**Kick-off: hospital delivery robot with cabinet**

A regional hospital trust is tendering for self-driving robots that carry medicines, linen and sterile goods from the stores to the wards, because porters spend much of each shift pushing trolleys. We plan for 200 a year. The award goes by whole-life cost, so hospital technicians must be able to change batteries, wheels and sensors with hand tools.

**Load.** 100 kg of goods on four levels, 25 kg each, in the hospital's 600 x 400 x 170 mm trays. Staff must see the contents with the doors shut. A ward may keep its cabinet for an hour while the robot does other work.

**Travel.** 1.4 m/s, 1:12 ramps, and lift sills 10 mm high, on floors that may be wet from mopping. It must turn round on the spot within 1,600 mm.

**Size.** At most 1,500 mm long, 750 mm wide with all wheels straight, and 1,600 mm high. Empty mass, cabinet included, is at most 175 kg.

**Power.** 24 V, 110 W on average, 8 hours between charges. It recharges without staff within 6 hours.

**Safety.** ISO 3691-4 applies. It must stop for a person lying on the floor, taken as a 200 mm cylinder, and have an emergency stop at each end. People will step on its ends: allow 800 N. Two people must be able to clear a dead robot from a corridor.

**Cleaning.** It is wiped daily with disinfectant, and spills must not reach the electrics.

**Cost.** Works cost is at most 16,000 euros, with at most 60,000 euros for all tooling.

We have our own machining, sheet metal, welding, coating, wiring and assembly. Our regular suppliers cover castings, forgings, extrusions, moulded and formed plastics, rubber, printed parts, gears, springs, glass and circuit boards.

The designer's answer:

**What has to be moved, and over what**

My mass budget is 135 kg: 80 for the drive and 55 for the cabinet. Adding up the pieces as I size them gives about 155 kg (92 and 63), so I calculate with that. With goods, 255 kg moves.

A 1:12 ramp takes 255 × 9.81 × 0.083 = 208 N. A stop from 1.4 m/s at 2 m/s² takes 1.4² / 4 = 0.49 m.

**A cabinet the ward can keep**

A cabinet fixed to the drive would hold up the whole robot while a ward unloads. So the cabinet is a cart on its own castors. Towing it fails on length: a 650 mm tug, a 100 mm coupling and the 786 mm cart make 1,536 mm, and such a train can't turn on the spot.

I put a low drive unit under the cart and lift it. The bumpers end 745 mm from the drive axle at each end, so the length is 1,490 mm. The cart's weight also adds grip.

The unit backs in between the cart's castors. Locked straight, they leave a lane of 560 mm for the 530 mm bumper, 15 mm a side.

**Grip that grows with the load**

Two driven wheels on the middle axle turn the robot on the spot. Wheels on springs would have a fixed preload. Set for the empty drive unit at 45 % of its weight, that is 406 N, or 122 N of grip at a wet friction of 0.3. The ramp needs 208 N.

Instead, each drive wheel shares a rocker with a rear castor. The pivot lies 200 mm behind the wheel, and the trailing castor touches the floor at 513 mm. With about 75 % of the weight on the pivots, the drive wheels get 0.75 × 313 / 513 = 46 %; I calculate with 45 %. That gives about 675 N of grip dry (friction 0.6) and 338 N wet.

The pivot is also the line about which the body would rear up in a backward stop, so it sits high, at 210 mm. Both rockers turn on one hardened 20 mm shaft. Each side carries 940 N at 71 mm from the frame: 67 N m, or 85 MPa.

**Motors that don't fit end to end**

There are 288 mm between the wheel carriers. Two 60 mm servomotors, 128 mm long with brake and encoder, would leave 32 mm for two gearboxes. So the motors stand upright on right-angle 16:1 reducers.

- Rated: 0.64 × 16 × 0.9 = 9.2 N m a wheel, or 245 N for both on 150 mm wheels. That leaves 37 N for rolling drag on the ramp.
- Peak: 27 N m a wheel, or 720 N, within the reducer's 30 N m.
- Speed: 2,880 of the motor's 3,000 rpm give 1.4 m/s.
- Brakes: 1.3 × 16 / 0.075 = 277 N a wheel, before gear friction helps.

The wheel overhangs its two 6204 bearings. Under the weight alone, the outer one sees 563 × 61.5 / 26 = 1.3 kN, which is light for its size, and the shaft bends at about 25 MPa.

**Lifting and locating the cart**

Three self-locking actuators of 1,500 N stand under the cart's two bearers. Three share a load without fighting each other, and the middle stays free for the docking camera. The cart and goods weigh 1,600 N, with their centre 60 mm behind the axle. The front actuator takes 170 / 455 = 37 %, about 600 N.

The stroke is 75 mm. The first 38 seat two pins in the cart, and the last 37 lift its castors clear. One pin enters a round socket and the other a slot, so the pitch can't bind. The 46 mm funnels catch a 6 mm pin tip that is up to 20 mm off.

Actuators are poor guides, so two 16 mm shafts in bronze bushes 74 mm long take the side load. The 4 mm aluminium deck carries no wiring: the actuator motors and the camera stay on the chassis.

Spills run down the gap round the deck. A loose skirt hangs on the deck and closes the opening under it at every height. A gutter beneath drains to the floor.

**Seeing a body on the floor**

A safety scanner sits in a slot at each end. A level plane at 204 mm would pass over a 200 mm body. Tilted down by 2.5°, the plane is at 176 mm one stopping distance ahead of the bumper. Foam bumpers with switch strips, ultrasonic sensors and a stop button at each end back it up. Backward speed is held to 0.2 m/s.

**A cabinet for trays**

The shelves are 490 x 620 mm at 246 mm pitch, which leaves at least 196 mm above each level for the 170 mm trays. Two levels are fixed floors and two slide out by 400 mm, on slides rated at 40 kg a pair. The shelves are stainless steel, for the daily wiping.

The frame is 40 mm slotted aluminium profile. It holds the panes without welding, and a broken side or rear pane can be changed once the rails above it are off. The panes total 2.3 m². In 3 mm polycarbonate they weigh 8 kg. Glass of 4 mm would weigh 23 kg, use up most of the mass margin, and break.

**What 200 a year and the tooling limit allow**

Injection tools for covers this large would exceed the tooling budget. The end shells and hoods are vacuum-formed from ABS with 2° of draft, and both hoods share one tool. The straight middle cover is folded aluminium.

The chassis is laser-cut and bent 4 mm steel. Tabs place the side frames for welding. The wheel carriers are milled, since a casting pattern saves little on 400 pieces. Only the bumpers need a foam mould. Motors, reducers, actuators, castors, batteries and safety parts are bought in standard sizes.

**Power and cable runs**

Two 12.8 V, 50 Ah batteries in series hold 1,280 Wh. With 80 % used, 110 W lasts 9.3 hours. Cables run in clips along the side frames, with a free loop to each motor because the rockers swing 4° each way. Each shell and each hood has one plug, so it lifts off with its lights and buttons. Two contacts under the tail ride onto the charging dock.

**Building and opening it**

1. Weld and coat the chassis. Drop in the drive modules, push the rocker shaft through, then fit the rear castors and wheels.
2. Fit the actuators, electronics and sensors.
3. Fit the guides, gutter and deck. Run the deck down before tightening the guide screws, so that the guides follow the pins.
4. Slide the batteries in through the side frames, then fit the covers.
5. Build the cart upwards in a jig, level by level.

A wheel comes out through its arch once the middle cover and the sill are off. A battery also needs the front hood and nose shell removed.

**Check against the brief**

- **Trays, visible contents, cabinet left on a ward:** met. **25 kg a level:** met by the slides; the sag of the 2 mm fixed floors is to be tested.
- **1.4 m/s:** met on the level. **1:12 ramp:** to be tested. The wet grip of 338 N is enough at a steady speed, but the rated force leaves only 37 N for drag. Speeding up at 0.5 m/s² takes 208 + 128 = 336 N before drag, so starts on a wet ramp must be gentler.
- **10 mm sill:** the rear castors need 750 × 30 / 40 = 563 N from standstill. Dry, there is 675 N of grip at rest, and less at the front castors' step, where the push unloads the drive wheels. It raises the front castors' load to about 770 N, so they need 577 N, and leaves the drive wheels (1,731 × 313 − 577 × 210) / 513 = 820 N, or 492 N of dry grip: missed. The drive wheels themselves need a friction of 37.4 / 65 = 0.58 to climb the edge, close to the dry 0.6. Wet, there is 338 N: missed. All sills, dry or wet, must be taken at a run, at a speed to be tested; failing that, larger front castors would help on dry sills only, and a way over wet ones has to be worked out.
- **Turning:** met, 1,520 mm.
- **Size:** met, at 1,490 mm long, 680 wide over the locked castors, and about 1,441 high when lifted. An unlocked castor can swing out beyond 750.
- **Mass:** met at about 155 kg, though 20 over my own budget.
- **8 hours at 110 W:** met on paper, 9.3; the average draw is to be tested. **Recharge:** 1,280 / 256 = 5 hours at 10 A, to be tested with the dock, which isn't in the model yet and has to be designed.
- **ISO 3691-4, lying person, 800 N on the ends:** to be tested. A foot on the tail hood, 400 mm behind the pivots, gives 320 N m. The empty drive unit resists with about 902 × 0.2 = 180 N m, so its body tips by about 4°, until the rockers meet their buffers. That leaves the charging contacts only about 3 mm above the floor: a rest under the tail has to be worked out. A stop at 2 m/s² needs 255 × 2 = 510 N of grip. A wet floor gives 338 N, so the stop takes 0.74 m there, and longer still down a ramp. The scanner fields reach 1.2 m, which covers that stop and the 0.28 m rolled in the 0.2 s that I allow before braking starts, with 0.18 m to spare. Speed down ramps is held to 0.7 m/s: 0.7² × 255 / (2 × (338 − 208)) = 0.48 m. The computer slows to this before each ramp, by its map. Its inertial sensor notices a ramp only once the robot is on it, and from 1.4 m/s a wet stop there would take 1.4² × 255 / (2 × 130) = 1.92 m. A safety-rated watch on it is missed, and has to be worked out. With a wet friction of 0.25 the grip is only 281 N and this stop takes 0.86 m, so the ramp speed is to be tested wet. **Stop buttons at both ends:** met.
- **Clearing a dead robot:** met for flat batteries, with a hand charger or spare battery on the side socket. Met too if the safety relay, a stop button or a bumper switch fails: the brakes have no mechanical release and would stay shut, so a spring-return key switch on the tail hood feeds them past the relay while it is held. Nothing then limits the speed, and on a ramp the two people must hold 208 N. Missed if a servo driver fails or loses its logic supply, since the feed passes its brake output: a way round it has to be worked out.
- **Hand-tool service:** met, though one battery takes four covers off and both take five, and an ultrasonic sensor has to be cut out of its silicone.
- **Spills and disinfectant:** to be tested, above all on the polycarbonate.
- **Cost:** not costed; the works cost against 16,000 euros and all tooling against 60,000 must be worked out before release. Formed covers, the shared hood tool, laser-cut sheet and standard bought parts serve it.

Weak spots: neither scanner sees the flanks, and the cart's castors stand out 75 mm beyond the bumpers on each side. This need is missed: each flank needs a safety-rated sensor that stops the wheels, and its field has to be worked out. With the goods 150 mm too far back, I estimate that the cart starts to rock at 2 m/s² in a backward stop, which is why backward speed is so low. Backing down a ramp, the slope adds 0.8 to the stop's 1 m/s², too near that estimate: this has to be worked out, or barred. Backward stops are also eased to 1 m/s², which takes 0.2² / 2 = 20 mm, after another 20 mm in the 0.1 s that I allow before braking starts. Foam 16 mm deep would give only about 11 mm. At both ends it is 88 mm deep and gives about 61, which leaves 21 mm to press the switch strip: to be tested. The foam stands out about 90 mm, where a foot will bend it down and the ultrasonic sensors look out just above it, so its tape and their echoes are to be tested too.

The model that follows doesn't have the flank sensors, the safety-rated watch on the ramp speed, the way round a failed driver, the rest under the tail or the charging dock. They must be in before release, and so must tested speeds for dry and wet sills and wet ramps.

design.py (build123d, millimetres) builds the pieces and their assembly, and ends with product, the parts list, where each made piece names the folder of its shop programs. Its other words: bodies: what moves as one, the first standing still; joins: how the copies of a body hold; joints: a tree, each at 0 in the pose drawn; stops: copies that meet at the end of a range; couples: gears, screws, belts and cables; followers: pushed along until they touch; rolls: how it runs on the floor; cables: drawn only; order: each copy with the way it comes from, and how far; show: about six seconds of the product at work; along: threaded on before the wire is fixed; carries: the load of its use; yearly: how many are made in a year; spec: the ratings, loads, sizes and flows of such a product; drives: what moves each axis; tools: tool points with their payload; unit: two parts of one bought reducer or screw. Part 1 of 4:

FILE: design.py
"""Hospital delivery robot: an under-ride drive unit that lifts and carries a glazed cabinet cart.

The origin lies on the floor between the drive wheels; the nose points to -y. The ends of the
drive unit look nearly alike. Each drive wheel shares a rocker with a rear castor, so that nearly half
of all weight bears on the drive wheels. It is drawn with the cart just lifted; it travels 25 higher.
"""

import functools
import math

from build123d import *


# ---- Covers of the drive unit
BODY_W, BODY_TOP, GROUND = 520, 322, 35
WALL, DRAFT = 3, 2  # vacuum-formed ABS; the skirt under the bumper keeps the draft
SHELL_R, SHELL_X, SHELL_Y = 117, 140, 533  # corner radius at the lower edge, and its centre
SHELL_END, SHELL_FLARE = 170, 7
FLARE_Z, CREASE_Z, LEDGE_Z, TOWER_Z = 108, 138, 190, 267
LEDGE_R, TOWER_R, ROOT_R, SHOULDER_R = 7, 7, 2, 45
TOWER_Y, TAIL_TOWER_Y, CHEEK_X, CHEEK_R, NICHE_R = 402, 505, 62, 11, 43  # where the side walls turn in toward the scanner
TOWER_CUT_X, TOWER_CUT_Y, TOWER_CUT_R = 242, 275, 10  # opening for the deck
SCANNER_Y, SCANNER_TOP, SCANNER_HOLE = 594, 232, 66
SCANNER_SIDE, SCANNER_BODY, SCANNER_H, SCAN_PLANE = 80, 45, 95, 67  # compact safety scanner; its body lies under the ledge
SCANNER_TILT = 2.5  # downward: the plane leaves the slot 204 above the floor, and is under 180 from a stop's length ahead of the bumper
SHADE_WALL, SHADE_ARC, SHADE_GAP = 2, 140, 0.7
LIGHT_Z, LENS_H, LENS_DEEP, LENS_LEG, SLOT_R = 166, 15, 10, 20, 20
SLOT_H, SLOT_FLOOR = LENS_H + 1, -LENS_H / 2 - 0.1  # the lens lies on the floor of its slot; adhesive fills the rest
SONAR_Z, SONAR_PITCH, SONAR_D, SONAR_DEEP, SONAR_TILT, SONAR_SIDE_Y, SONAR_CORNER = 125, 24, 12, 13, 8, 520, 35
SONAR_HOLE = 12.3  # the eyes are bedded in silicone
BUMPER_Z, BUMPER_H, BUMPER_W, BUMPER_NOSE, BUMPER_END, BUMPER_CROWN = 62, 43, 530, 745, 425, 6  # 88 of foam ahead of the switch strip gives about 61, for a backward stop
TAPE_H, TAPE_T, TAPE_END, TAPE_LEAD, TAPE_LEAD_Y = 16, 2, 445, 6, 452  # switch strip behind the bumper's nose, corners and flanks, and the hole for its lead
HOOD_Z, HOOD_NOSE, HOOD_R, HOOD_EDGE, SEAM_Y = 266, 640, 122, 8, 345
STOP_Y, DISH_D, DISH_FLOOR_D, DISH_DEEP = 510, 86, 62, 30
STOP_HOLE, STOP_COLLAR, STOP_TRAVEL = 22.3, 8, 5  # 22 mm panel device, IEC 60947-5-1
FRONT_STOP = (60, 39)  # head, and its rise from the dish
REAR_STOP = (40, 37)  # 7 above the hood for a flat palm, and 6 under a parked cart's rails
DISH_TUBE_D, DISH_TUBE_WALL = 50, 2  # tube under the dish, which takes a blow on the stop button
BUTTON_AT, BUTTON_HOLE, BUTTON_DEEP = (-160, -430), 19.2, 32
TAIL_BUTTONS_AT = [(s * 175, -525) for s in (-1, 1)]  # start and brake release: in the open, behind the cart
BRAKE_KEY_AT = (-130, -550)  # on the tail hood too: opens the brakes when the safety relay can't
COVER_T, SADDLE_Z, SADDLE_FOOT, SADDLE_KNEE = 2, 80, 190, 270
LIP = 25  # angle round the deck's opening: it stiffens the cover, and keeps fingers from under it
SILL_H, SILL_T, SILL_SPACER, SILL_SCREW_Y, SILL_SCREW_Z = 65, 3, 15, 112, 55
HEAD_T, HEAD_TONGUE = 3, 278  # plate under the hood
OUTER_PILLARS = [(s * x, -y) for x, y in ((190, 580), (95, 600)) for s in (-1, 1)]  # under the hood, which bears a foot; these stand outside the tower
INNER_PILLARS = [(0, -415)] + [(s * x, -y) for x, y in ((210, 395), (105, 395), (120, 490)) for s in (-1, 1)]
HOOD_PILLARS = OUTER_PILLARS + INNER_PILLARS
SHELL_PILLAR_X, SHELL_PILLAR_Y, BUFFER_T = 66, (-558, 570), 3  # from the chassis to the tower's top: the covers rest on their rubber tops, and lift off upward
COVER_PLUG, COVER_PLUG_X, COVER_PLUG_Y = (18, 30, 14), 40, 327  # one socket on each shell and each hood, reached once the saddle cover is off
LEAD_NOTCH, SHELL_LEAD_Y, STOP_LEAD_Y, STOP_LEAD_D = (116, 46, 10), 362, 470, 16  # ways for their leads
FIX_X, STANDOFF_Y, HEAD_SCREW_Y = 224, 325, 295  # cover screws on the side frames
PANEL, PANEL_Z, BEZEL_H, BEZEL_WALL = (204, 56, 7), 210, 17.5, 2  # sunk switch panel in the left flank, below the cart
ISOLATOR_Y, SUPPLY_Y, SERVICE_Y = -71, 79, {"power": -29, "key": 7, "lower": 43}

# ---- Chassis
STEEL_T, PAN_X, PAN_Y, PLATFORM_Z, PLATFORM_Y, STEP_Y = 4, 236, 358, 100, 646, 530
FRAME_TOP, FRAME_Y, FRAME_TIP, TIP_TOP, FLANGE_X = 264, 372, 495, 140, 211
ARCH_Y, ARCH_Z, GEAR_WAY_Y, MUDGUARD_X, MUDGUARD_TOP, MUDGUARD_KNEE = 90, 168, 54, 195, 170, 42
TAB_Y, TAB_W, TAB_PLAY = 112, 30, 0.2  # the pan's tabs place the side frames for welding
PORTALS, PORTAL_H, PORTAL_Z = [(-245, 206), (292, 112)], 178, 139  # middle and length: a battery passes through the front one
BEAM_H, BEAM_R = 30, 106  # steel rail behind each bumper, and its inner radius
CASTOR_X, CASTOR_Y, CASTOR_WAY, CASTOR_WAY_R, CASTOR_SHIFT = 140, 475, 86, 84, 12  # the rear castors rise through notches in the pan, and swing back as they do
CASTOR_D, CASTOR_W, CASTOR_H, CASTOR_OFF, CASTOR_HUB, CASTOR_AXLE = 100, 32, 128, 38, 44, 10  # wheel, tread, height, trail, hub, axle
CASTOR_PL, CASTOR_PW, CASTOR_PT, CASTOR_HX, CASTOR_HY, CASTOR_HOLE = 100, 85, 3, 80, 60, 9  # top plate and its holes
CASTOR_T, CASTOR_RACE, CASTOR_RH, CASTOR_CROWN = 2.5, 64, 10, 4  # fork sheet, swivel bearing, and the tread's crown, which lets it swivel under load
PAN_TOP, PLATFORM_TOP, NOSE_TOP = GROUND + STEEL_T, PLATFORM_Z + STEEL_T, CASTOR_H + STEEL_T
FRAME_X, BEAM_Z = PAN_X + STEEL_T, PLATFORM_TOP - BEAM_H

# ---- Drive modules
WHEEL_D, WHEEL_W, WHEEL_X, RATIO = 150, 45, 196, 16
AXLE_Z = WHEEL_D / 2
CARRIER_X, CARRIER_T, CARRIER_BOSS = 144, 46, 72
BEARING_D, BEARING_OD, BEARING_W, BEARING_SEAT = 20, 47, 14, 40  # 6204
JOURNAL_D, END_PLAY = BEARING_D + 0.01, 0.15  # k6; the outer rings have this play between shoulder and cover
REDUCER_SIDE, REDUCER_PILOT, REDUCER_PCD, MOTOR_X, MOTOR_Z = 62, 40, 70, 84, 136
MOTOR_SIDE, MOTOR_PILOT, MOTOR_SHAFT, MOTOR_L, BRAKE_L, ENCODER_L = 60, 50, 14, 75, 33, 20
SHAFT_X, SHAFT_STEP, COLLAR_D, COLLAR_END, SHAFT_END, SHAFT_THREAD = 114, 146, 26, 212, 233, 16
CLIP_GROOVE, CLIP_W = 19, 1.3  # DIN 471, 20
KEYS = {"reducer": (130, 5, 20, 3), "wheel": (222.5, 6, 16, 3.5)}  # DIN 6885: middle, width, length, depth
# With 100 kg of goods the front castors bear 25 % of the weight, the drive wheels 45 % and the rear castors 30 %; a 1:12 ramp's foot or crest takes 3.4 degrees
# Both rockers turn on one shaft, which is the line that the body would rear up about. It lies high and well back, so that this takes 4.1 m/s2; a backward stop gives 1, or 1.8 on the ramp
ROCKER_Y, ROCKER_Z, ROCKER_SWING, ROCKER_D, ROCKER_PLAY = 200, 210, 4, 20, 0.3
ROCKER_SEAT, ROCKER_PRESS, ROCKER_BUSH_D, ROCKER_TUBE_D, ROCKER_TUBE_WALL = 25, 0.06, 30, 22.2, 0.9  # tube 7/8 x 0.035 inch
ARM_T, ARM_W, ARM_KNEE, ARM_SEAT, ARM_SCREWS, ARM_THREAD = 20, 50, 320, (128, 224), (24, 70), 22
CARRIER_BELLY, CARRIER_KNEE, CARRIER_EYE, CARRIER_WINDOW, CARRIER_WINDOW_AT = 16, 80, 22, 32, (64, 23)
ROCKER_BUFFER_H, ROCKER_BUFFER_Y = 10, (70, 390)  # under the carrier, and under the arm
ROCKER_X, ARM_TOP = CARRIER_X + CARRIER_T / 2, CASTOR_H + ARM_T

# ---- Lift
CART_Z, CART_LIFT = 347, 12
LIFT_DOWN, LIFT_UP = 50, 25  # from the deck as drawn; fully up, the cart's castors clear the floor by 37, and a 1:12 ramp's foot or crest by 21
SKIRT_W, SKIRT_L, SKIRT_H, SKIRT_T, SKIRT_RIM, SKIRT_PLAY = 440, 530, 52, 1.5, 18, 1  # it hangs on the deck, and closes the gap under it at every height
DECK_T, DECK_FLANGE, MAT_T, DECK_GAP = 4, 22, 3, 3
PIN_Y, PIN_D, PIN_RISE, PIN_STUD, CAMERA_HOLE = 175, 20, 24, 18, 40
WINDOW_D, WINDOW_T = 56, 3
BEARER_Y, ACTUATOR_X, ACTUATOR_Y = 225, 115, 230  # the rear actuators stand behind the rockers' shaft
GUIDE_D, GUIDE_L, SLEEVE_D, SLEEVE_BORE, BRIDGE_SCREW_X = 16, 181, 24, 15.5, 226
GUTTER_W, GUTTER_H, GUTTER_X, GUTTER_Y = 25, 12, 222, 261  # channel under the gap round the deck
DRAIN_X, DRAIN_D, DRAIN_BORE, DRAIN_END = 30, 10, 8, GROUND - 2  # it drains to the floor
FORK_W, FORK_L, FORK_BASE, FORK_GAP, FORK_LEG, FORK_H, FORK_PIN, FORK_SCREWS = 66, 34, 8, 21, 9, 32, 22, 53
BRIDGE_W, BRIDGE_H, LIFT_BUSH_D, LIFT_FLANGE_D, LIFT_FLANGE_T, LIFT_BUSH_PCD = 60, 28, 22, 42, 6, 32
STROKE = LIFT_DOWN + LIFT_UP
DECK_W, DECK_L = (size - 2 * (SKIRT_T + SKIRT_PLAY) for size in (SKIRT_W, SKIRT_L))
DECK_TOP = CART_Z - MAT_T
DECK_Z = DECK_TOP - DECK_T
BRIDGE_TOP = FRAME_TOP + STEEL_T
SLEEVE_L = DECK_Z - LIFT_DOWN - BRIDGE_TOP - LIFT_FLANGE_T
LIFT_BUSH_L = GUIDE_L - STROKE - 2 * SLEEVE_L
ACTUATOR_L = DECK_Z - PAN_TOP - 2 * FORK_PIN
ACTUATORS = [(0, -BEARER_Y, 180), (-ACTUATOR_X, ACTUATOR_Y, 0), (ACTUATOR_X, ACTUATOR_Y, 0)]

# ---- Electrics
BATTERY, BATTERY_X, BATTERY_Y = (165, 197, 170), 122, -245
TRAY_T, TRAY_H, STRAP_W, STRAP_FOOT_Y, STRAP_EYE_Z = 2, 12, 30, -376, 250
HAT_W, HAT_TOP, HAT_H, HAT_FEET, CAMERA_SCREWS = 48, 68, 44, 96, 36  # under the camera
STAND_Y, STAND_W, STAND_TOP, STAND_FEET = 605, 50, 84, 108  # under each scanner
SCANNER_SCREWS, SCANNER_SCREWS_Y = (56, 30), -13
PLATE_SIZE, PLATE_T, PLATE_MOUNTS, MOUNT_H, MOUNT_STUD = (156, 160), 4, (130, 144), 15, 10
PLATE_SEATS = [(-444, NOSE_TOP), (472, PLATFORM_TOP)]  # y and z under the computer, and under the control board
BOARD, BOARD_T, BOARD_HOLES, BOARD_POST = (150, 100), 1.6, (140, 90), 8
BOARD_PLUGS = {"control supply": (-66, 16), "lift supply": (-66, -14), "lift 1": (-42, -42), "lift 2": (-12, -42), "lift 3": (18, -42),
               "front lights": (-44, 43), "rear lights": (-28, 43), "front sonars": (-6, 43), "rear sonars": (16, 43), "can": (44, 43)}
CHARGE_Y, CHARGE_BLOCK, CONTACT_X, CONTACT_D, CONTACT_H, CONTACT_CHAMFER, BLOCK_THREAD = 560, (110, 40, 54), 32, 36, 18, 7, 15  # the contacts stand 7 below the skirt, and ride up onto the dock's sprung ones
CONDUCTOR_D, CONDUCTOR_BORE, LUG_T, LUG_L, LUG_D = 10, 7, 1.7, 18, 5.5
ISOLATOR_DEEP, KNOB = 45, (40, 12, 10)
SUPPLY_COLLAR, SUPPLY_H, SUPPLY_DEEP = 28, 12, 20
FUSE_BAR, FUSE_CUBE = (20, 50, 4), 20  # the main fuse sits on the battery's plus pole
# Units with two fixing ears: case x, y and z, and the distance of the screws
DRIVER, CONTACTOR, RELAY, CONVERTER = (32, 120, 90, 134), (50, 64, 62, 78), (45, 90, 100, 104), (74, 74, 32, 88)
FUSE_BOX, PROTECTOR, COMPUTER, WIRELESS = (50, 110, 36, 124), (30, 60, 30, 74), (104, 116, 46, 130), (28, 70, 22, 84)
PAN_UNITS = {"driver": [(120, -112, 90), (-120, -112, -90)], "contactor": [(0, -105, 0)], "relay": [(-20, 280, 0)], "converter": [(-70, 112, 90)], "fuses": [(68, 112, 90)], "protector": [(75, 322, 90)]}
PLATE_UNITS = {"computer": (-22, 0), "wireless": (62, 0)}
CLIP_Y, CLIP_Z = (-275, -120, 0, 120, 275), 244
BATTERY_Z = PAN_TOP + TRAY_T
PAD_T, PAD_L, PAD_Y, PAD_SQUEEZE = 6, 110, -272, 2
STRAP_Z = BATTERY_Z + BATTERY[2] + PAD_T - PAD_SQUEEZE

# ---- Cart
CART_Y, CART_W, CART_L, BAR, BAR_R, PITCH, CAP_H = 60, 660, 760, 40, 3, 246, 42
SLOT_W, SLOT_LIP, SLOT_DEEP, PROFILE_WALL = 8.2, 4.5, 12.25, 1.7  # slot 8 of the 40 series
ACCESS_D, CORE_THREAD, STEM_THREAD, BOX_WALL = 6.5, 20, 24, 3
TWIN_D, TWIN_W, TWIN_WHEEL, TWIN_TRAIL, TWIN_H = 125, 60, 14, 40, 150  # locked straight, they leave the bumper 15 a side
STEM_L, STEM_SCREW = 30, 50
TWIN_CAP_R, TWIN_SEAM = 45, 1  # seam round each wheel's cap
TWIN_TURNS = (21, 180)  # front and rear castors, from trailing straight back
PANE_T, PANE_R, PANE_GRIP, GASKET_T, GASKET_RIM, GASKET_R = 3, 3, 11.75, 8, 10, 24
REAR_RIM, RIVET_D, RIVET_HEAD, RIVET_PITCH = 32, 5, 8, (535, 240)  # the rear panes' wide border, and the rivets that pin it
DOOR_W, DOOR_H, DOOR_T, DOOR_BAR, DOOR_WALL, DOOR_GAP, DOOR_OPEN = 285, 446, 20, 30, 2, 3, 110
DOOR_GROOVE, KEY_LEG, PIVOT_IN, PIVOT_D, PIVOT_L, PIVOT_BUSH_D, PIVOT_FLANGE = 9, 48, 10, 6, 24, 9, 2.5
STAY_L = 12  # each leaf's upper pivot is a torque insert of 0.3 N m; a 1:12 ramp asks 0.17
HANDLE_L, HANDLE_W, HANDLE_RISE, HANDLE_BAR = 100, 10, 26, 10
CATCH_SCREWS, CATCH_Y, CATCH_RIB, STRIKE_T, HANDLE_WAY = 56, 29, 3, 1.5, 8
POST_BUTTON_D, POST_BUTTON_H, POST_BUTTON_R, POST_BUTTON_DROP = 28, 7, 4, 72
INOX_T, FLOOR_T, FLOOR_INSET, FLOOR_SCREW_X = 1.2, 2, 26, 220
SHELF_W, SHELF_L, SHELF_H, SHELF_SCREW_Y, SHELF_TRAVEL = 490, 620, 28, 250, 400
SHELF_SLOT, SHELF_SLOT_PITCH, SHELF_SLOTS = (14, 66), (30, 98), (15, 6)
RIB_W, RIB_H = 28, 16
GUARD_D, GUARD_W, GUARD_H, GUARD_R, GUARD_FOOT = 6, 460, 22, 10, 24  # with a post in the middle
SLIDE_L, SLIDE_H, SLIDE_T, SLIDE_SCREW_Y = 660, 28, 13, 319
SOCKET, SOCKET_D, SOCKET_MOUTH, SOCKET_SLOT, SOCKET_SCREWS = (90, 60, 36), 22, 46, 6, 68
CAP_SCREW_Y, CAP_GAP = 280, 0.8
POST_X, POST_Y = (CART_W - BAR) / 2, (CART_L - BAR) / 2
INNER_W, INNER_L = CART_W - 2 * BAR, CART_L - 2 * BAR
LEVELS = [CART_Z + BAR / 2 + k * PITCH for k in range(5)]  # middles of the rails
POST_Z, POST_TOP = CART_LIFT + TWIN_H, LEVELS[-1] + BAR / 2
BEARERS = (-BEARER_Y - CART_Y, BEARER_Y - CART_Y)  # from the cart's middle
PIVOT_X = DOOR_GAP / 2 + DOOR_W - PIVOT_IN
SLIDE_SPACER = (INNER_W - SHELF_W) / 2 - SLIDE_T

EDGE_BREAK = 0.3  # on the cut edges of large sheet pieces that a hand or a cable meets

# ---- Threads: pitch and clearance hole
PITCHES = {3: 0.5, 4: 0.7, 5: 0.8, 6: 1, 8: 1.25, 12: 1.75}
CORE = {3: 2.5, 4: 3.3, 5: 4.2, 6: 5, 8: 6.8, 12: 10.2}
CLEAR = {3: 3.4, 4: 4.5, 5: 5.5, 6: 6.6, 8: 9}

UP, DOWN = (Align.CENTER, Align.CENTER, Align.MIN), (Align.CENTER, Align.CENTER, Align.MAX)
X, Y, Z = Vector(1, 0, 0), Vector(0, 1, 0), Vector(0, 0, 1)
BOTH = (-1, 1)


# ================================================================ Sketches and features that recur
def at(point, way=Z, x=None):
    """A place whose z axis points along way."""
    return Location(Plane(point, x_dir=x, z_dir=way))


def grid(dx, dy, z=0, x=0, y=0):
    return [(x + i * dx / 2, y + j * dy / 2, z) for j in BOTH for i in BOTH]


def polar(radius, angle, z=0):
    return (radius * math.cos(math.radians(angle)), radius * math.sin(math.radians(angle)), z)


def outline(corners, plane=Plane.XY):
    """A closed outline; a third number rounds that corner."""
    with BuildSketch() as sketch:
        Polygon(*[c[:2] for c in corners], align=None)
        for radius in sorted({c[2] for c in corners if len(c) > 2}):
            spots = [Vector(c[:2]) for c in corners if c[2:] == (radius,)]
            fillet([v for v in sketch.vertices() if any((Vector(v) - s).length < 1e-6 for s in spots)], radius)
    return plane * sketch.sketch


def mirrored(half):
    """The corners of an outline that is symmetric about its second axis."""
    return [*half, *[(-c[0], *c[1:]) for c in reversed(half) if c[0]]]


def rounded(width, length, radius, plane=Plane.XY, x=0, y=0):
    return outline([(x + i * width / 2, y + j * length / 2, radius) for i, j in ((-1, -1), (1, -1), (1, 1), (-1, 1))], plane)


def strip(path, thickness, radius, plane):
    """The section of bent sheet: path is one face, and the metal lies to its left."""
    points = [Vector(p) for p in path]
    lefts = [Z.cross((b - a).normalized()) for a, b in zip(points, points[1:])]
    near, far = [], []
    for point, a, b in zip(points, [lefts[0], *lefts], [*lefts, lefts[-1]]):
        other, turn = point + (a + b) * thickness / (1 + a.dot(b)), a.cross(b).Z
        radii = [(), ()] if abs(turn) < 1e-9 else [(radius + thickness,), (radius,)][:: 1 if turn > 0 else -1]
        near.append((point.X, point.Y, *radii[0]))
        far.append((other.X, other.Y, *radii[1]))
    return outline(near + far[::-1], plane)


def channel(width, height, thickness, radius, plane):
    """A U of outside sizes with its web's outer face at 0; a negative height turns the legs down."""
    path = [(-width / 2, height), (-width / 2, 0), (width / 2, 0), (width / 2, height)]
    return strip(path if height > 0 else path[::-1], thickness, radius, plane)


def fold_tray(width, length, height, thickness):
    """Four flanges round a web, bent at a radius of one thickness."""
    extrude(channel(width, height, thickness, thickness, Plane.XZ), length / 2 - 2 * thickness, both=True)
    extrude(channel(length, height, thickness, thickness, Plane.YZ), width / 2 - 2 * thickness, both=True)


def cut_edges(sheet):
    """The edges round both sides of a bent sheet, over all its bends; round holes are left out."""
    beside = {}
    for face in sheet.faces():
        for edge in face.edges():
            beside.setdefault(edge, []).append(face)
    sides, edges = list(sheet.faces().sort_by(SortBy.AREA)[-2:]), []
    for side in sides:
        for edge in side.edges().filter_by(lambda e: not e.is_closed):
            other = next(face for face in beside[edge] if face != side)
            if side.normal_at(edge @ 0.5).get_angle(other.normal_at(edge @ 0.5)) > 1:
                edges.append(edge)
            elif other not in sides:
                sides.append(other)
    return edges


def spin(profile):
    revolve(outline(profile, Plane.XZ), Axis.Z)


def rod(spots, d, length, way=Z, mode=Mode.ADD):
    with Locations(*[at(p, way) for p in spots]):
        Cylinder(d / 2, length, align=UP, mode=mode)


def drill(spots, d, depth, way=-Z):
    rod(spots, d, depth, way, Mode.SUBTRACT)


def tap(spots, d, depth, way=-Z):
    """A blind thread, drilled three pitches deeper."""
    drill(spots, d, depth, way)
    drill(spots, CORE[d], depth + 3 * PITCHES[d], way)


def block(x, y, z, mode=Mode.ADD):
    """A box between two values on each axis."""
    with Locations((sum(x) / 2, sum(y) / 2, sum(z) / 2)):
        Box(*(abs(b - a) for a, b in (x, y, z)), mode=mode)


def make_tube(d, bore, length):
    with BuildPart() as tube:
        Cylinder(d / 2, length, align=UP)
        Hole(bore / 2)
    return tube.part


# ================================================================ Covers
def lean(z):
    return (z - GROUND) * math.tan(math.radians(DRAFT))


def shell_plan(z, inset=0, end=SHELL_END):
    """The end shell's outline at a height; below the crease it flares forward."""
    radius = SHELL_R - lean(z) - inset
    nose = -shell_centre(z) - radius
    return outline(mirrored([(SHELL_X + radius, nose, radius), (SHELL_X + radius, -end)]), Plane.XY.offset(z))


def shell_centre(z):
    return SHELL_Y + SHELL_FLARE * min(max((CREASE_Z - z) / (CREASE_Z - FLARE_Z), 0), 1)


def rim(edges, z, end):
    """The edges at a height, without those of the open end."""
    return edges.filter_by(lambda e: abs(e.center().Z - z) < 0.01 and e.center().Y < -end - 20)


@functools.cache
def shell_body(tower_y, inset=0, foot=GROUND, end=SHELL_END):
    """The end shell as a solid: skirt, flared band, ledge, and the wedge-shaped tower with the scanner's niche."""
    root, ledge = LEDGE_Z - 2 * LEDGE_R, LEDGE_Z - inset
    side = SHELL_X + SHELL_R - lean(root)
    slant = math.atan2(SCANNER_Y - tower_y, side - CHEEK_X)
    cheek = (CHEEK_X - inset * math.tan(slant / 2), inset - SCANNER_Y, CHEEK_R - inset)
    shoulder = (side - inset, inset * math.tan(math.pi / 4 - slant / 2) - tower_y, SHOULDER_R - inset)
    with BuildSketch(Plane.XY.offset(root)) as plan:
        add(outline(mirrored([cheek, shoulder, (side - inset, -end)])))
        with Locations((0, -SCANNER_Y)):
            Circle(NICHE_R + inset, mode=Mode.SUBTRACT)
        fillet(plan.vertices().sort_by_distance((0, -SCANNER_Y))[:2], CHEEK_R - inset)
    with BuildPart() as tower:
        extrude(plan.sketch, TOWER_Z - inset - root, taper=DRAFT)
        fillet(rim(tower.edges(), TOWER_Z - inset, end), TOWER_R - inset)
    with BuildPart() as blend:  # from the tower into the ledge; it fades out toward the sides
        add(tower.part)
        extrude(shell_plan(root, -20, end), ledge - root)
        fillet(rim(blend.edges(Select.NEW), ledge, end), ROOT_R + inset)
        extrude(shell_plan(ledge, LEDGE_R + 1, end), 8, taper=70, mode=Mode.INTERSECT)
    with BuildPart() as body:
        extrude(shell_plan(CREASE_Z, inset, end), ledge - CREASE_Z, taper=DRAFT)
        fillet(rim(body.edges(), ledge, end), LEDGE_R - inset)
        add(tower.part)
        add(blend.part)
        loft([shell_plan(z, inset, end).face() for z in (FLARE_Z, CREASE_Z)], ruled=True)
        extrude(shell_plan(foot, inset, end), FLARE_Z - foot, taper=DRAFT)
    return body.part


def light_path(radius):
    """Round the corner on the +x side, about that corner's centre."""
    arc = Edge.make_three_point_arc((0, -radius), polar(radius, -45), (radius, 0))
    return Wire([Edge.make_line((-LENS_LEG, -radius), (0, -radius)), arc, Edge.make_line((radius, 0), (radius, LENS_LEG))])


LIGHT_R = SHELL_R - round(lean(LIGHT_Z), 1)
SLOT_PATH_R = LIGHT_R - LENS_DEEP + SLOT_R
LIGHTS = [Pos(SHELL_X, -SHELL_Y, LIGHT_Z), Pos(-SHELL_X, -SHELL_Y, LIGHT_Z) * Rot(0, 0, -90)]


def light_slot(play=0):
    return Face(light_path(SLOT_PATH_R).offset_2d(SLOT_R + play))


def sonar_places():
    """On the band's skin, z pointing out and a little upward, x level: side, corner, middle, corner, side."""
    radius, y = SHELL_R - lean(SONAR_Z), -shell_centre(SONAR_Z)
    spots = [(-SHELL_X, -SONAR_SIDE_Y, 180), (-SHELL_X, y, 270 - SONAR_CORNER), (0, y, 270), (SHELL_X, y, 270 + SONAR_CORNER), (SHELL_X, -SONAR_SIDE_Y, 0)]
    rise = math.tan(math.radians(SONAR_TILT))
    return [at(Vector(x, y, SONAR_Z) + polar(radius, a), polar(1, a, rise), polar(1, a + 90)) for x, y, a in spots]


SHELL_FIXINGS = [(s * FIX_X, -y, TOWER_Z) for s in BOTH for y in (STANDOFF_Y, HEAD_SCREW_Y)]
HOOD_WAY = (120, 70, 12, -STOP_Y + 10)  # opening for the stop button and its cables: sizes, radius, y
TOWER_WAY_D = 26  # for the pillars' screws, and for the shell's leads
TOWER_WAYS = [(COVER_PLUG_X, -SHELL_LEAD_Y), *INNER_PILLARS]
TAPE_HOLE = (BODY_W / 2, -TAPE_LEAD_Y, BUMPER_Z + BUMPER_H / 2)


def make_shell(tower_y):
    with BuildPart() as shell:
        add(shell_body(tower_y, end=SHELL_END - 20))
        add(shell_body(tower_y, WALL, GROUND - 5, SHELL_END - 30), mode=Mode.SUBTRACT)
        split(bisect_by=Plane.XZ.offset(SHELL_END))
        extrude(rounded(2 * TOWER_CUT_X, 2 * TOWER_CUT_Y, TOWER_CUT_R, Plane.XY.offset(TOWER_Z)), -2 * TOWER_R, mode=Mode.SUBTRACT)
        extrude(rounded(*HOOD_WAY[:3], Plane.XY.offset(TOWER_Z), y=HOOD_WAY[3]), -WALL, mode=Mode.SUBTRACT)
        extrude(rounded(*LEAD_NOTCH, Plane.XY.offset(TOWER_Z), y=-TOWER_CUT_Y), -WALL, mode=Mode.SUBTRACT)
        drill([(*p, TOWER_Z) for p in TOWER_WAYS], TOWER_WAY_D, WALL)
        drill(SHELL_FIXINGS, CLEAR[6], WALL)
        drill([(0, -SCANNER_Y, LEDGE_Z)], SCANNER_HOLE, 2 * WALL)
        for place in LIGHTS:
            extrude(place * Pos(0, 0, SLOT_FLOOR) * light_slot(), SLOT_H, dir=Z, mode=Mode.SUBTRACT)
        with Locations(*sonar_places()):
            with GridLocations(SONAR_PITCH, 0, 2, 1):
                Cylinder(SONAR_HOLE / 2, 16, mode=Mode.SUBTRACT)
        drill([TAPE_HOLE], TAPE_LEAD, 12, -X)
    return shell.part


def make_nose_shell():
    return make_shell(TOWER_Y)


def make_tail_shell():
    return make_shell(TAIL_TOWER_Y)


def make_lens():
    with BuildPart() as lens:
        extrude(light_slot(-0.2), LENS_H / 2, both=True)
        extrude(rounded(2 * LIGHT_R + 200, 2 * LIGHT_R + 200, LIGHT_R, x=-100, y=100), LENS_H, both=True, mode=Mode.INTERSECT)
    return lens.part


def make_light_strip():
    with BuildPart() as leds:
        extrude(Face(light_path(LIGHT_R - LENS_DEEP - 0.8).offset_2d(1)), 5, both=True)
    return leds.part


def make_scanner_shade():
    """Matt black lining of the niche, against stray echoes."""
    heel, height = ROOT_R + 1, TOWER_Z - TOWER_R - LEDGE_Z
    low, high = (NICHE_R - SHADE_GAP + lean(LEDGE_Z + z) - lean(LEDGE_Z - 2 * LEDGE_R) for z in (heel, height))
    with BuildPart() as shade:
        foot = [(low - SHADE_WALL, heel + 1), (low - heel - 3, SHADE_WALL), (low - heel - 5, SHADE_WALL), (low - heel - 5, 0), (low - heel, 0)]
        profile = [*foot, (low, heel), (high, height), (high - SHADE_WALL, height)]
        revolve(outline(profile, Plane.XZ.rotated((0, 0, 90 - SHADE_ARC / 2))), Axis.Z, SHADE_ARC)
    return shade.part


BUMPER_TOP = BUMPER_Z + BUMPER_H
TAPE_Z = BUMPER_Z + (BUMPER_H - TAPE_H) / 2


@functools.cache
def bumper_room():
    """What the bumper closes round: the shell's skirt, and the switch strip in a rebate that is open below."""
    with BuildPart() as room:
        extrude(shell_plan(BUMPER_Z - 10, end=TOWER_Y - 50), BUMPER_H + 10, taper=DRAFT)
        with BuildPart(mode=Mode.PRIVATE) as rebate:
            extrude(shell_plan(BUMPER_Z - 10, -TAPE_T, TOWER_Y), TAPE_Z + TAPE_H + 11 - BUMPER_Z, taper=DRAFT)
            split(bisect_by=Plane.XZ.offset(TAPE_END - 2))
        add(rebate.part)
    return room.part


BUMPER_CORNER = SHELL_R + 10


@functools.cache
def bumper_body():
    """A crowned band along the sides, the corners and the nose."""
    side, half, reach = BUMPER_W / 2, BUMPER_H / 2, 100  # into the skirt, whose room is cut out
    with BuildPart() as body:
        with BuildLine(Plane.XY.offset(BUMPER_Z + half)):
            FilletPolyline((side, -BUMPER_END), (side, -BUMPER_NOSE), (-side, -BUMPER_NOSE), (-side, -BUMPER_END), radius=BUMPER_CORNER)
        with BuildSketch(Plane((side, -BUMPER_END, BUMPER_Z + half), x_dir=X, z_dir=-Y)):
            with BuildLine():
                ThreePointArc((-BUMPER_CROWN, -half), (0, 0), (-BUMPER_CROWN, half))
                Polyline((-BUMPER_CROWN, half), (-reach, half), (-reach, -half), (-BUMPER_CROWN, -half))
            make_face()
        sweep()
        for s in BOTH:  # the ends taper off
            extrude(outline([(s * (side - 7), -BUMPER_END + 1), (s * (side + 1), -BUMPER_END - 40), (s * (side + 1), -BUMPER_END + 1)]), BUMPER_TOP + 1, mode=Mode.SUBTRACT)
    return body.part


def make_bumper():
    with BuildPart() as bumper:
        add(bumper_body())
        add(bumper_room(), mode=Mode.SUBTRACT)
    return bumper.part


def make_bumper_switch():
    with BuildPart() as tape:
        extrude(shell_plan(TAPE_Z, -TAPE_T, TOWER_Y), TAPE_H, taper=DRAFT)
        extrude(shell_plan(TAPE_Z, 0, TOWER_Y - 50), TAPE_H, taper=DRAFT, mode=Mode.SUBTRACT)
        split(bisect_by=Plane.XZ.offset(TAPE_END))
    return tape.part


def hood_plan(z, inset, end):
    inset += lean(z) - lean(HOOD_Z)
    return outline(mirrored([(BODY_W / 2 - inset, inset - HOOD_NOSE, HOOD_R - inset), (BODY_W / 2 - inset, -end)]), Plane.XY.offset(z))


@functools.cache
def hood_body(inset=0, foot=HOOD_Z, end=SEAM_Y - 20):
    """The hood as a solid, with the dish for the stop button."""
    top = BODY_TOP - inset
    with BuildPart() as body:
        extrude(hood_plan(foot, inset, end), top - foot, taper=DRAFT)
        fillet(rim(body.edges(), top, end), HOOD_EDGE - inset)
        grow = inset * 0.7
        dish = [(0, top - DISH_DEEP), (DISH_FLOOR_D / 2 + grow, top - DISH_DEEP, 4 + inset), (DISH_D / 2 + grow, top, 7 - inset), (DISH_D, top), (DISH_D, top + 5), (0, top + 5)]
        revolve(outline(dish, Plane.XZ.offset(STOP_Y)), Axis((0, -STOP_Y, 0), Z), mode=Mode.SUBTRACT)
    return body.part


def make_hood(buttons_at=(BUTTON_AT,)):
    with BuildPart() as hood:
        add(hood_body())
        add(hood_body(WALL, HOOD_Z - 5, SEAM_Y - 30), mode=Mode.SUBTRACT)
        split(bisect_by=Plane.XZ.offset(SEAM_Y + 0.5))
        drill([(0, -STOP_Y, BODY_TOP)], STOP_HOLE, 2 * DISH_DEEP)
        drill([(*p, BODY_TOP) for p in buttons_at], BUTTON_HOLE, WALL)
    return hood.part


def make_tail_hood():
    return make_hood([*TAIL_BUTTONS_AT, BRAKE_KEY_AT])


def make_head_plate():
    """Closes the hood from below, and ties it to the side frames."""
    with BuildPart() as plate:
        edge, nose = BODY_W / 2 - WALL - 1, WALL + 1 - HOOD_NOSE
        extrude(outline(mirrored([(edge, nose, HOOD_R - WALL - 1), (edge, -HEAD_TONGUE, 6)])), HEAD_T)
        drill([(0, -STOP_Y, 0)], DISH_TUBE_D - 2 * DISH_TUBE_WALL, HEAD_T, Z)
        drill([(0, -STOP_LEAD_Y, 0)], STOP_LEAD_D, HEAD_T, Z)
        side, inner, end = LEAD_NOTCH[0] / 2, COVER_PLUG_X - COVER_PLUG[0], -SHELL_LEAD_Y - 20
        floor = -TOWER_CUT_Y - LEAD_NOTCH[1] / 2  # the notch runs on round the shell's socket
        extrude(outline([(-side, 0), (-side, floor, 6), (inner, floor, 6), (inner, end, 6), (side, end, 6), (side, 0)]), HEAD_T, dir=Z, mode=Mode.SUBTRACT)
        drill([(*p[:2], 0) for p in HOOD_PILLARS + SHELL_FIXINGS], CLEAR[5], HEAD_T, Z)
    return plate.part


HOOD_PILLAR_L, SHELL_PILLAR_L = BODY_TOP - WALL - TOWER_Z - HEAD_T, TOWER_Z - WALL - PLATFORM_TOP - BUFFER_T + 0.5
PILLAR_THREAD, DISH_TUBE_L = 12, HOOD_PILLAR_L - DISH_DEEP


def make_dish_tube():
    return make_tube(DISH_TUBE_D, DISH_TUBE_D - 2 * DISH_TUBE_WALL, DISH_TUBE_L)


def pillar_profile(length):
    return [(0, 0), (5.5, 0), (6, 0.5), (6, length - 7), (10, length - 3), (10, length), (0, length)]


def make_pillar(length):
    with BuildPart() as pillar:
        spin(pillar_profile(length))
        tap([(0, 0, 0)], 5, PILLAR_THREAD, Z)
    return pillar.part


def make_hood_pillar():
    return make_pillar(HOOD_PILLAR_L)


def make_shell_pillar():
    return make_pillar(SHELL_PILLAR_L)


def make_saddle_cover(brushed=True):
    """The white middle cover: the frame round the deck, and the trapezoid on each side."""
    knee, foot = SADDLE_KNEE - BODY_TOP, SADDLE_Z - BODY_TOP
    with BuildPart() as cover:
        extrude(channel(BODY_W, foot, COVER_T, HOOD_EDGE - COVER_T, Plane.XZ), SEAM_Y, both=True)
        side = [(SADDLE_FOOT, foot, 30), (SEAM_Y - 18, knee - 4, 14), (SEAM_Y, knee - 4), (SEAM_Y, 1)]
        extrude(outline(mirrored(side), Plane.YZ), BODY_W, both=True, mode=Mode.INTERSECT)
        extrude(rounded(SKIRT_W + 2 * DECK_GAP, SKIRT_L + 2 * DECK_GAP, 4), -COVER_T, mode=Mode.SUBTRACT)
        drill(grid(2 * FIX_X, 2 * STANDOFF_Y), CLEAR[5], COVER_T)
        extrude(panel_outline(BEZEL_WALL + 1, Plane.YZ.offset(BODY_W / 2), PANEL_Z - BODY_TOP), -COVER_T, mode=Mode.SUBTRACT)
        if brushed:
            chamfer(cut_edges(cover), EDGE_BREAK)
    return cover.part


def panel_outline(inset=0, plane=Plane.XY, y=0):
    length, height, radius = PANEL
    return rounded(length - 2 * inset, height - 2 * inset, radius - inset, plane, y=y)


SWITCH_HOLES = [(ISOLATOR_Y, STOP_HOLE), (SUPPLY_Y, STOP_HOLE), *[(y, BUTTON_HOLE) for y in SERVICE_Y.values()]]


def make_switch_bezel():
    """Lines the well between the side frame and the saddle cover; the switches clamp it."""
    with BuildPart() as bezel:
        extrude(panel_outline(), BEZEL_H)
        extrude(panel_outline(BEZEL_WALL, Plane.XY.offset(BEZEL_WALL)), BEZEL_H, mode=Mode.SUBTRACT)
        for x, d in SWITCH_HOLES:
            drill([(x, 0, BEZEL_WALL)], d + 0.3, BEZEL_WALL)
    return bezel.part


END_LIP_L, SIDE_LIP_L = SKIRT_W + 2 * (DECK_GAP + LIP), SKIRT_L + 2 * DECK_GAP


def make_lip(length):
    with BuildPart() as lip:
        extrude(outline([(0, 0), (LIP, 0), (LIP, COVER_T), (COVER_T, COVER_T), (COVER_T, LIP), (0, LIP)]), length / 2, both=True)
    return lip.part


def make_end_lip():
    return make_lip(END_LIP_L)


def make_side_lip():
    return make_lip(SIDE_LIP_L)


def make_sill(brushed=True):
    with BuildPart() as sill:
        extrude(rounded(2 * SHELL_END - 2, SILL_H, 2, y=SILL_H / 2), SILL_T)
        drill([(s * SILL_SCREW_Y, SILL_SCREW_Z - GROUND, 0) for s in BOTH], CLEAR[4], SILL_T, Z)
        if brushed:
            chamfer(cut_edges(sill), EDGE_BREAK)
    return sill.part


# ================================================================ Chassis
def turned_spots(spots, x, y, angle=0):
    return [tuple(Vector(p).rotate(Axis.Z, angle) + (x, y, 0)) for p in spots]


def ears(unit, z=0):
    return [(0, s * unit[3] / 2, z) for s in BOTH]


UNITS = {"driver": DRIVER, "contactor": CONTACTOR, "relay": RELAY, "converter": CONVERTER, "fuses": FUSE_BOX, "protector": PROTECTOR, "computer": COMPUTER, "wireless": WIRELESS}
CASTORS = grid(2 * CASTOR_X, 2 * CASTOR_Y, CASTOR_H)  # two under the nose, two on the rockers
CASTOR_SCREWS = [p for x, y, _ in CASTORS for p in grid(CASTOR_HX, CASTOR_HY, NOSE_TOP if y < 0 else ARM_TOP, x, y)]
HAT_SCREWS = grid(STAND_FEET, 2 * STAND_Y, PLATFORM_TOP) + [(0, s * HAT_FEET / 2, PAN_TOP) for s in BOTH]
UNIT_SCREWS = [p for name, spots in PAN_UNITS.items() for x, y, a in spots for p in turned_spots(ears(UNITS[name], PAN_TOP), x, y, a)]
STRAP_FEET = [(s * BATTERY_X, STRAP_FOOT_Y, NOSE_TOP) for s in BOTH]
STRAP_EYES = [(s * BATTERY_X, -BRIDGE_W / 2, STRAP_EYE_Z - BRIDGE_TOP) for s in BOTH]  # on the guide bridge
MOUNTS = [p for y, z in PLATE_SEATS for p in grid(*PLATE_MOUNTS, z, y=y)]
FORK_SPOTS = [(x + s * FORK_SCREWS / 2, y) for x, y, _ in ACTUATORS for s in BOTH]
PILLAR_FEET = [(s * SHELL_PILLAR_X, y, PLATFORM_TOP) for y in SHELL_PILLAR_Y for s in BOTH]
CHARGE_SCREWS = [(s * 10, CHARGE_Y, PLATFORM_TOP) for s in BOTH]
DRAINS = [(s * DRAIN_X, s * GUTTER_Y) for s in BOTH]
PAN_TAPS = HAT_SCREWS + UNIT_SCREWS + MOUNTS + STRAP_FEET


def battery_window(plane=Plane.XY, x=0, y=0):
    return rounded(BATTERY[0] - 50, BATTERY[1] - 50, 12, plane, x, y)


def make_floor_pan(brushed=True):
    with BuildPart() as pan:
        nose = [(-PLATFORM_Y, PLATFORM_Z), (-STEP_Y, PLATFORM_Z), (-STEP_Y, CASTOR_H), (-PAN_Y, CASTOR_H)]
        extrude(strip([*nose, (-PAN_Y, GROUND), (PAN_Y, GROUND), (PAN_Y, PLATFORM_Z), (PLATFORM_Y, PLATFORM_Z)], STEEL_T, STEEL_T, Plane.YZ), PAN_X, both=True)
        extrude(rounded(2 * PAN_X, 2 * PLATFORM_Y, BEAM_R - STEEL_T), NOSE_TOP, mode=Mode.INTERSECT)
        wheel, gear = WHEEL_X - 6, MOTOR_X - REDUCER_SIDE / 2 - 5
        well = [(FRAME_X, -ARCH_Y), (wheel, -ARCH_Y, 5), (wheel, -GEAR_WAY_Y, 5), (gear, -GEAR_WAY_Y, 5), (gear, GEAR_WAY_Y, 5), (wheel, GEAR_WAY_Y, 5), (wheel, ARCH_Y, 5), (FRAME_X, ARCH_Y)]
        spine, front, back = CASTOR_X - CASTOR_WAY, CASTOR_Y + CASTOR_SHIFT - CASTOR_WAY, CASTOR_Y + CASTOR_SHIFT + CASTOR_WAY
        notch = [(FRAME_X, front), (spine, front, CASTOR_WAY_R), (spine, back, CASTOR_WAY_R), (FRAME_X, back)]
        for side in BOTH:
            for way in (well, notch):  # the wheel and its reducer sink through the pan, and the castor rises through it
                extrude(outline([(side * c[0], *c[1:]) for c in way]), PLATFORM_TOP, dir=Z, mode=Mode.SUBTRACT)
            extrude(battery_window(x=side * BATTERY_X, y=BATTERY_Y), PAN_TOP, mode=Mode.SUBTRACT)
            extrude(rounded(24, 52, 8, Plane.XY.offset(PLATFORM_Z), side * CONTACT_X, CHARGE_Y - 14), STEEL_T, mode=Mode.SUBTRACT)  # clear of the live lugs
            block((-FRAME_X, FRAME_X), (side * TAB_Y - TAB_W / 2, side * TAB_Y + TAB_W / 2), (GROUND, PAN_TOP))
        drill(CASTOR_SCREWS[:8], CLEAR[8], STEEL_T)
        drill([(*p, PAN_TOP) for p in FORK_SPOTS] + PILLAR_FEET + CHARGE_SCREWS, CLEAR[5], STEEL_T)
        drill([(*p, PAN_TOP) for p in DRAINS], DRAIN_D + 2, STEEL_T)
        drill(PAN_TAPS, 4, STEEL_T)
        if brushed:
            chamfer(cut_edges(pan), EDGE_BREAK)
    return pan.part


SILL_SCREWS = [(FRAME_X, s * SILL_SCREW_Y, SILL_SCREW_Z) for s in BOTH]
BRIDGE_SCREW_Y = [s * PIN_Y + k * 13 for s in BOTH for k in BOTH]
FRAME_TAPS = [(BRIDGE_SCREW_X, y, FRAME_TOP) for y in BRIDGE_SCREW_Y] + [(FIX_X, s * y, FRAME_TOP) for s in BOTH for y in (STANDOFF_Y, HEAD_SCREW_Y)]


@functools.cache
def side_frame():
    with BuildPart() as frame:
        extrude(strip([(FRAME_X, GROUND), (FRAME_X, FRAME_TOP), (FLANGE_X, FRAME_TOP)], STEEL_T, STEEL_T, Plane.XZ), FRAME_TIP, both=True)
        half = [(ARCH_Y, ARCH_Z, 45), (ARCH_Y, GROUND), (PAN_Y + 6, GROUND, 5), (PAN_Y + 6, BEAM_Z, 5), (FRAME_TIP, BEAM_Z), (FRAME_TIP, TIP_TOP, 5), (FRAME_Y, TIP_TOP, 20), (FRAME_Y, FRAME_TOP + 1)]
        extrude(outline(mirrored(half), Plane.YZ), FRAME_X + 1, dir=X, mode=Mode.INTERSECT)
        for (y, length), side in zip(PORTALS, BOTH):
            extrude(rounded(length, PORTAL_H, 6, Plane.YZ, y, PORTAL_Z), FRAME_X, mode=Mode.SUBTRACT)
            block((PAN_X, FRAME_X), [side * TAB_Y + s * (TAB_W + TAB_PLAY) / 2 for s in BOTH], (GROUND, PAN_TOP), Mode.SUBTRACT)
        drill([(FRAME_X, ROCKER_Y, ROCKER_Z)], ROCKER_D + 0.3, STEEL_T, -X)
        drill(SILL_SCREWS, 4, STEEL_T, -X)
        drill(FRAME_TAPS, 4, STEEL_T)
    return frame.part


def make_left_side_frame(brushed=True):
    with BuildPart() as frame:
        add(side_frame())
        for y, d in SWITCH_HOLES:
            drill([(FRAME_X, y, PANEL_Z)], d, STEEL_T, -X)
        if brushed:
            chamfer(cut_edges(frame), EDGE_BREAK)
    return frame.part


def make_right_side_frame(brushed=True):
    with BuildPart() as frame:
        mirror(side_frame(), Plane.YZ)
        if brushed:
            chamfer(cut_edges(frame), EDGE_BREAK)
    return frame.part


BEAM_X, BEAM_Y, BEAM_BEND = FRAME_X + STEEL_T / 2, PLATFORM_Y + STEEL_T / 2, BEAM_R + STEEL_T / 2  # along its middle


def make_bumper_rail():
    """Takes a bump from the skirt into the pan's end and both side frames."""
    with BuildPart() as rail:
        extrude(strip([(FRAME_X, -BUMPER_END), (FRAME_X, -PLATFORM_Y), (-FRAME_X, -PLATFORM_Y), (-FRAME_X, -BUMPER_END)], STEEL_T, BEAM_R, Plane.XY), BEAM_H, dir=Z)
    return rail.part


def make_wheel_guard():
    """Keeps the tread's spray from the electrics."""
    side, top = ARCH_Y + 2, MUDGUARD_TOP
    with BuildPart() as guard:
        path = mirrored([(-side, PAN_TOP), (-side, top - MUDGUARD_KNEE), (MUDGUARD_KNEE - side, top)])
        extrude(strip(path, TRAY_T, TRAY_T, Plane.YZ.offset(MUDGUARD_X)), PAN_X - MUDGUARD_X, dir=X)
    return guard.part


def make_battery_tray():
    with BuildPart() as tray:
        fold_tray(BATTERY[0] + 2 * TRAY_T + 1, BATTERY[1] + 2 * TRAY_T + 1, TRAY_H, TRAY_T)
        extrude(battery_window(), TRAY_T, mode=Mode.SUBTRACT)
    return tray.part

def make_battery_strap():
    """From the platform, over the battery, to the guide bridge."""
    front, back = BATTERY_Y - BATTERY[1] / 2 - 2 * TRAY_T - 1, -PIN_Y - BRIDGE_W / 2
    with BuildPart() as strap:
        path = [(STRAP_FOOT_Y - 10, NOSE_TOP), (front, NOSE_TOP), (front, STRAP_Z), (back, STRAP_Z), (back, STRAP_EYE_Z + 9)]
        extrude(strip(path, TRAY_T, TRAY_T, Plane.YZ), STRAP_W / 2, both=True)
        drill([(0, STRAP_FOOT_Y, NOSE_TOP)], CLEAR[5], TRAY_T, Z)
        drill([(0, back, STRAP_EYE_Z)], CLEAR[5], TRAY_T, -Y)
    return strap.part


def make_sensor_bracket():
    leg, tip = HAT_TOP / 2 - TRAY_T, HAT_FEET / 2 + 8
    with BuildPart() as bracket:
        path = [(-tip, 0), (-leg, 0), (-leg, HAT_H - TRAY_T), (leg, HAT_H - TRAY_T), (leg, 0), (tip, 0)]
        extrude(strip(path, TRAY_T, TRAY_T, Plane.XZ), HAT_W / 2, both=True)
        drill([(s * d / 2, 0, 0) for s in BOTH for d in (HAT_FEET, CAMERA_SCREWS)], CLEAR[4], HAT_H, Z)
    return bracket.part


SCANNER_TAPS = grid(*SCANNER_SCREWS, y=SCANNER_SCREWS_Y)
SCANNER_SEAT = Pos(0, STAND_Y - SCANNER_Y, LEDGE_Z - PLATFORM_TOP) * Rot(SCANNER_TILT, 0, 0) * Pos(0, 0, SCANNER_TOP - SCANNER_H - LEDGE_Z)  # from the bracket's foot


def make_scanner_bracket():
    """A hat section whose top leans forward, and so aims the scanner."""
    leg, tip, half = STAND_TOP / 2 - TRAY_T, STAND_FEET / 2 + 8, 20
    with BuildPart() as bracket:
        extrude(SCANNER_SEAT * channel(STAND_TOP, -half, TRAY_T, TRAY_T, Plane.XZ), STAND_W, both=True)
        for foot in ([(-tip, 0), (-leg, 0), (-leg, half)], [(leg, half), (leg, 0), (tip, 0)]):
            extrude(strip(foot, TRAY_T, TRAY_T, Plane.XZ), STAND_W, both=True)
        block((-tip, tip), (-STAND_W / 2, STAND_W / 2), (0, 2 * half), Mode.INTERSECT)
        drill([(s * STAND_FEET / 2, 0, 0) for s in BOTH], CLEAR[4], TRAY_T, Z)
        with Locations(*[SCANNER_SEAT * Pos(p) for p in SCANNER_TAPS]):
            Hole(CLEAR[4] / 2, TRAY_T)
    return bracket.part


PLATE_TAPS = [p for name, (x, y) in PLATE_UNITS.items() for p in turned_spots(ears(UNITS[name], PLATE_T), x, y)]


def make_electronics_plate():
    with BuildPart() as plate:
        extrude(rounded(*PLATE_SIZE, 6), PLATE_T)
        drill(grid(*PLATE_MOUNTS, PLATE_T), CLEAR[4], PLATE_T)
        drill(PLATE_TAPS, 4, PLATE_T)
        drill(grid(*BOARD_HOLES, PLATE_T), 3, PLATE_T)
    return plate.part


def make_control_board():
    with BuildPart() as board:
        Box(*BOARD, BOARD_T, align=UP)
        drill(grid(*BOARD_HOLES), 3.2, BOARD_T, Z)
    return board.part


def make_charge_block():
    with BuildPart() as insulator:
        Box(*CHARGE_BLOCK, align=DOWN)
        drill([(s * CONTACT_X, 0, 0) for s in BOTH], CONDUCTOR_D + 0.2, CHARGE_BLOCK[2])
        tap([(x, 0, 0) for x, _, _ in CHARGE_SCREWS], 5, BLOCK_THREAD)
    return insulator.part


def make_contact_tube():
    """It carries the current, and its bolt's clamping force, through the block."""
    return make_tube(CONDUCTOR_D, CONDUCTOR_BORE, CHARGE_BLOCK[2])


def make_charge_contact():
    with BuildPart() as contact:
        Cylinder(CONTACT_D / 2, CONTACT_H, align=DOWN)
        chamfer(contact.edges().group_by(Axis.Z)[0], CONTACT_CHAMFER)
        drill([(0, 0, 0)], 6, CONTACT_H)
    return contact.part


# ================================================================ Drive module: x runs along the axle, from the robot's middle
CARRIER_FACE = CARRIER_X + CARRIER_T
BEARING_GAP, SPACER_BORE = CARRIER_T - 6 - 2 * BEARING_W, BEARING_D + 0.2
BEARING_X = (CARRIER_X + 6, CARRIER_FACE - BEARING_W)
BORE_DEPTH = CARRIER_FACE - BEARING_X[0] + END_PLAY
REDUCER_HOLES = [polar(REDUCER_PCD / 2, 45 + 90 * k)[:2] for k in range(4)]
BOSS, SEAT_Z, EYE_Z = CARRIER_BOSS / 2, ARM_TOP - AXLE_Z, ROCKER_Z - AXLE_Z
CARRIER_TOP = EYE_Z + CARRIER_EYE
CARRIER_OUTLINE = [(-BOSS, -BOSS, 10), (BOSS, -BOSS, 6), (BOSS + 6, -CARRIER_BELLY, 10), (CARRIER_KNEE, -CARRIER_BELLY, 10), (ARM_SEAT[0] - 10, SEAT_Z, 10), (ARM_SEAT[1], SEAT_Z, 2),
                   (ARM_SEAT[1], CARRIER_TOP, CARRIER_EYE), (ROCKER_Y - 12, CARRIER_TOP, CARRIER_EYE), (BOSS - 16, BOSS, 20), (-BOSS, BOSS, 10)]
ARM_HOLES = grid(*ARM_SCREWS, x=ROCKER_X, y=sum(ARM_SEAT) / 2)
CARRIER_TAPS = [(y, SEAT_Z, x - CARRIER_FACE) for x, y, _ in ARM_HOLES]


@functools.cache
def make_left_wheel_carrier():
    """The rocker's front half, which rises from the axle to the pivot; the arm is bolted under its eye. z is the axle, with 0 on the face toward the wheel; y is up."""
    with BuildPart() as carrier:
        extrude(outline(CARRIER_OUTLINE), -CARRIER_T)
        drill([(*CARRIER_WINDOW_AT, 0)], CARRIER_WINDOW, CARRIER_T)
        drill([(0, 0, 0)], BEARING_OD, BORE_DEPTH)
        drill([(0, 0, 0)], BEARING_SEAT, CARRIER_T)
        drill([(ROCKER_Y, EYE_Z, 0)], ROCKER_SEAT, CARRIER_T)
        drill([(*p, 0) for p in REDUCER_HOLES], CLEAR[5], CARRIER_T)
        tap(CARRIER_TAPS, 8, ARM_THREAD, Y)
        chamfer([e for e in carrier.edges().filter_by(GeomType.CIRCLE) if round(2 * e.radius) in (BEARING_OD, ROCKER_SEAT) and e.arc_center.Z > -1], 0.5)
    return carrier.part


def make_right_wheel_carrier():
    with BuildPart() as carrier:
        mirror(make_left_wheel_carrier(), Plane.YZ)
    return carrier.part


ARM_CASTOR_HOLES = grid(CASTOR_HX, CASTOR_HY, x=CASTOR_X, y=CASTOR_Y)


def make_rocker_arm():
    """The rocker's rear half, from the carrier to the castor; turned over, it serves the right side."""
    inner, outer, pad = ROCKER_X - ARM_W / 2, ROCKER_X + ARM_W / 2, CASTOR_X - CASTOR_PL / 2
    front, back = (CASTOR_Y + s * CASTOR_PW / 2 for s in BOTH)
    with BuildPart() as arm:
        extrude(outline([(inner, ARM_SEAT[0], 5), (outer, ARM_SEAT[0], 5), (outer, back, 8), (pad, back, 8), (pad, front, 20), (inner, ARM_KNEE, 60)]), ARM_T)
        drill([(CASTOR_X, CASTOR_Y, 0)], CASTOR_HUB, ARM_T, Z)
        drill(ARM_HOLES + ARM_CASTOR_HOLES, CLEAR[8], ARM_T, Z)
    return arm.part


ROCKER_BORE, ROCKER_COLLAR = ROCKER_D + 0.1, PAN_X - ROCKER_PLAY - CARRIER_FACE
SHANK_R = (ROCKER_SEAT + ROCKER_PRESS) / 2
ROCKER_BUSH_PROFILE = [(0, -CARRIER_T), (SHANK_R - 0.5, -CARRIER_T), (SHANK_R, 0.5 - CARRIER_T), (SHANK_R, 0), (ROCKER_BUSH_D / 2, 0), (ROCKER_BUSH_D / 2, ROCKER_COLLAR), (0, ROCKER_COLLAR)]
ROCKER_TUBE_L = 2 * (CARRIER_X - ROCKER_PLAY)


def make_rocker_bush():
    """Its collar reaches to the side frame, and takes the side thrust."""
    with BuildPart() as bush:
        spin(ROCKER_BUSH_PROFILE)
        Hole(ROCKER_BORE / 2)
    return bush.part


def make_rocker_spacer():
    return make_tube(ROCKER_TUBE_D, ROCKER_TUBE_D - 2 * ROCKER_TUBE_WALL, ROCKER_TUBE_L)


def make_bearing_cover():
    with BuildPart() as cover:
        extrude(rounded(CARRIER_BOSS - 6, CARRIER_BOSS - 6, 8), STEEL_T)
        Hole(BEARING_SEAT / 2)
        drill([(*p, 0) for p in REDUCER_HOLES], CLEAR[5], STEEL_T, Z)
    return cover.part
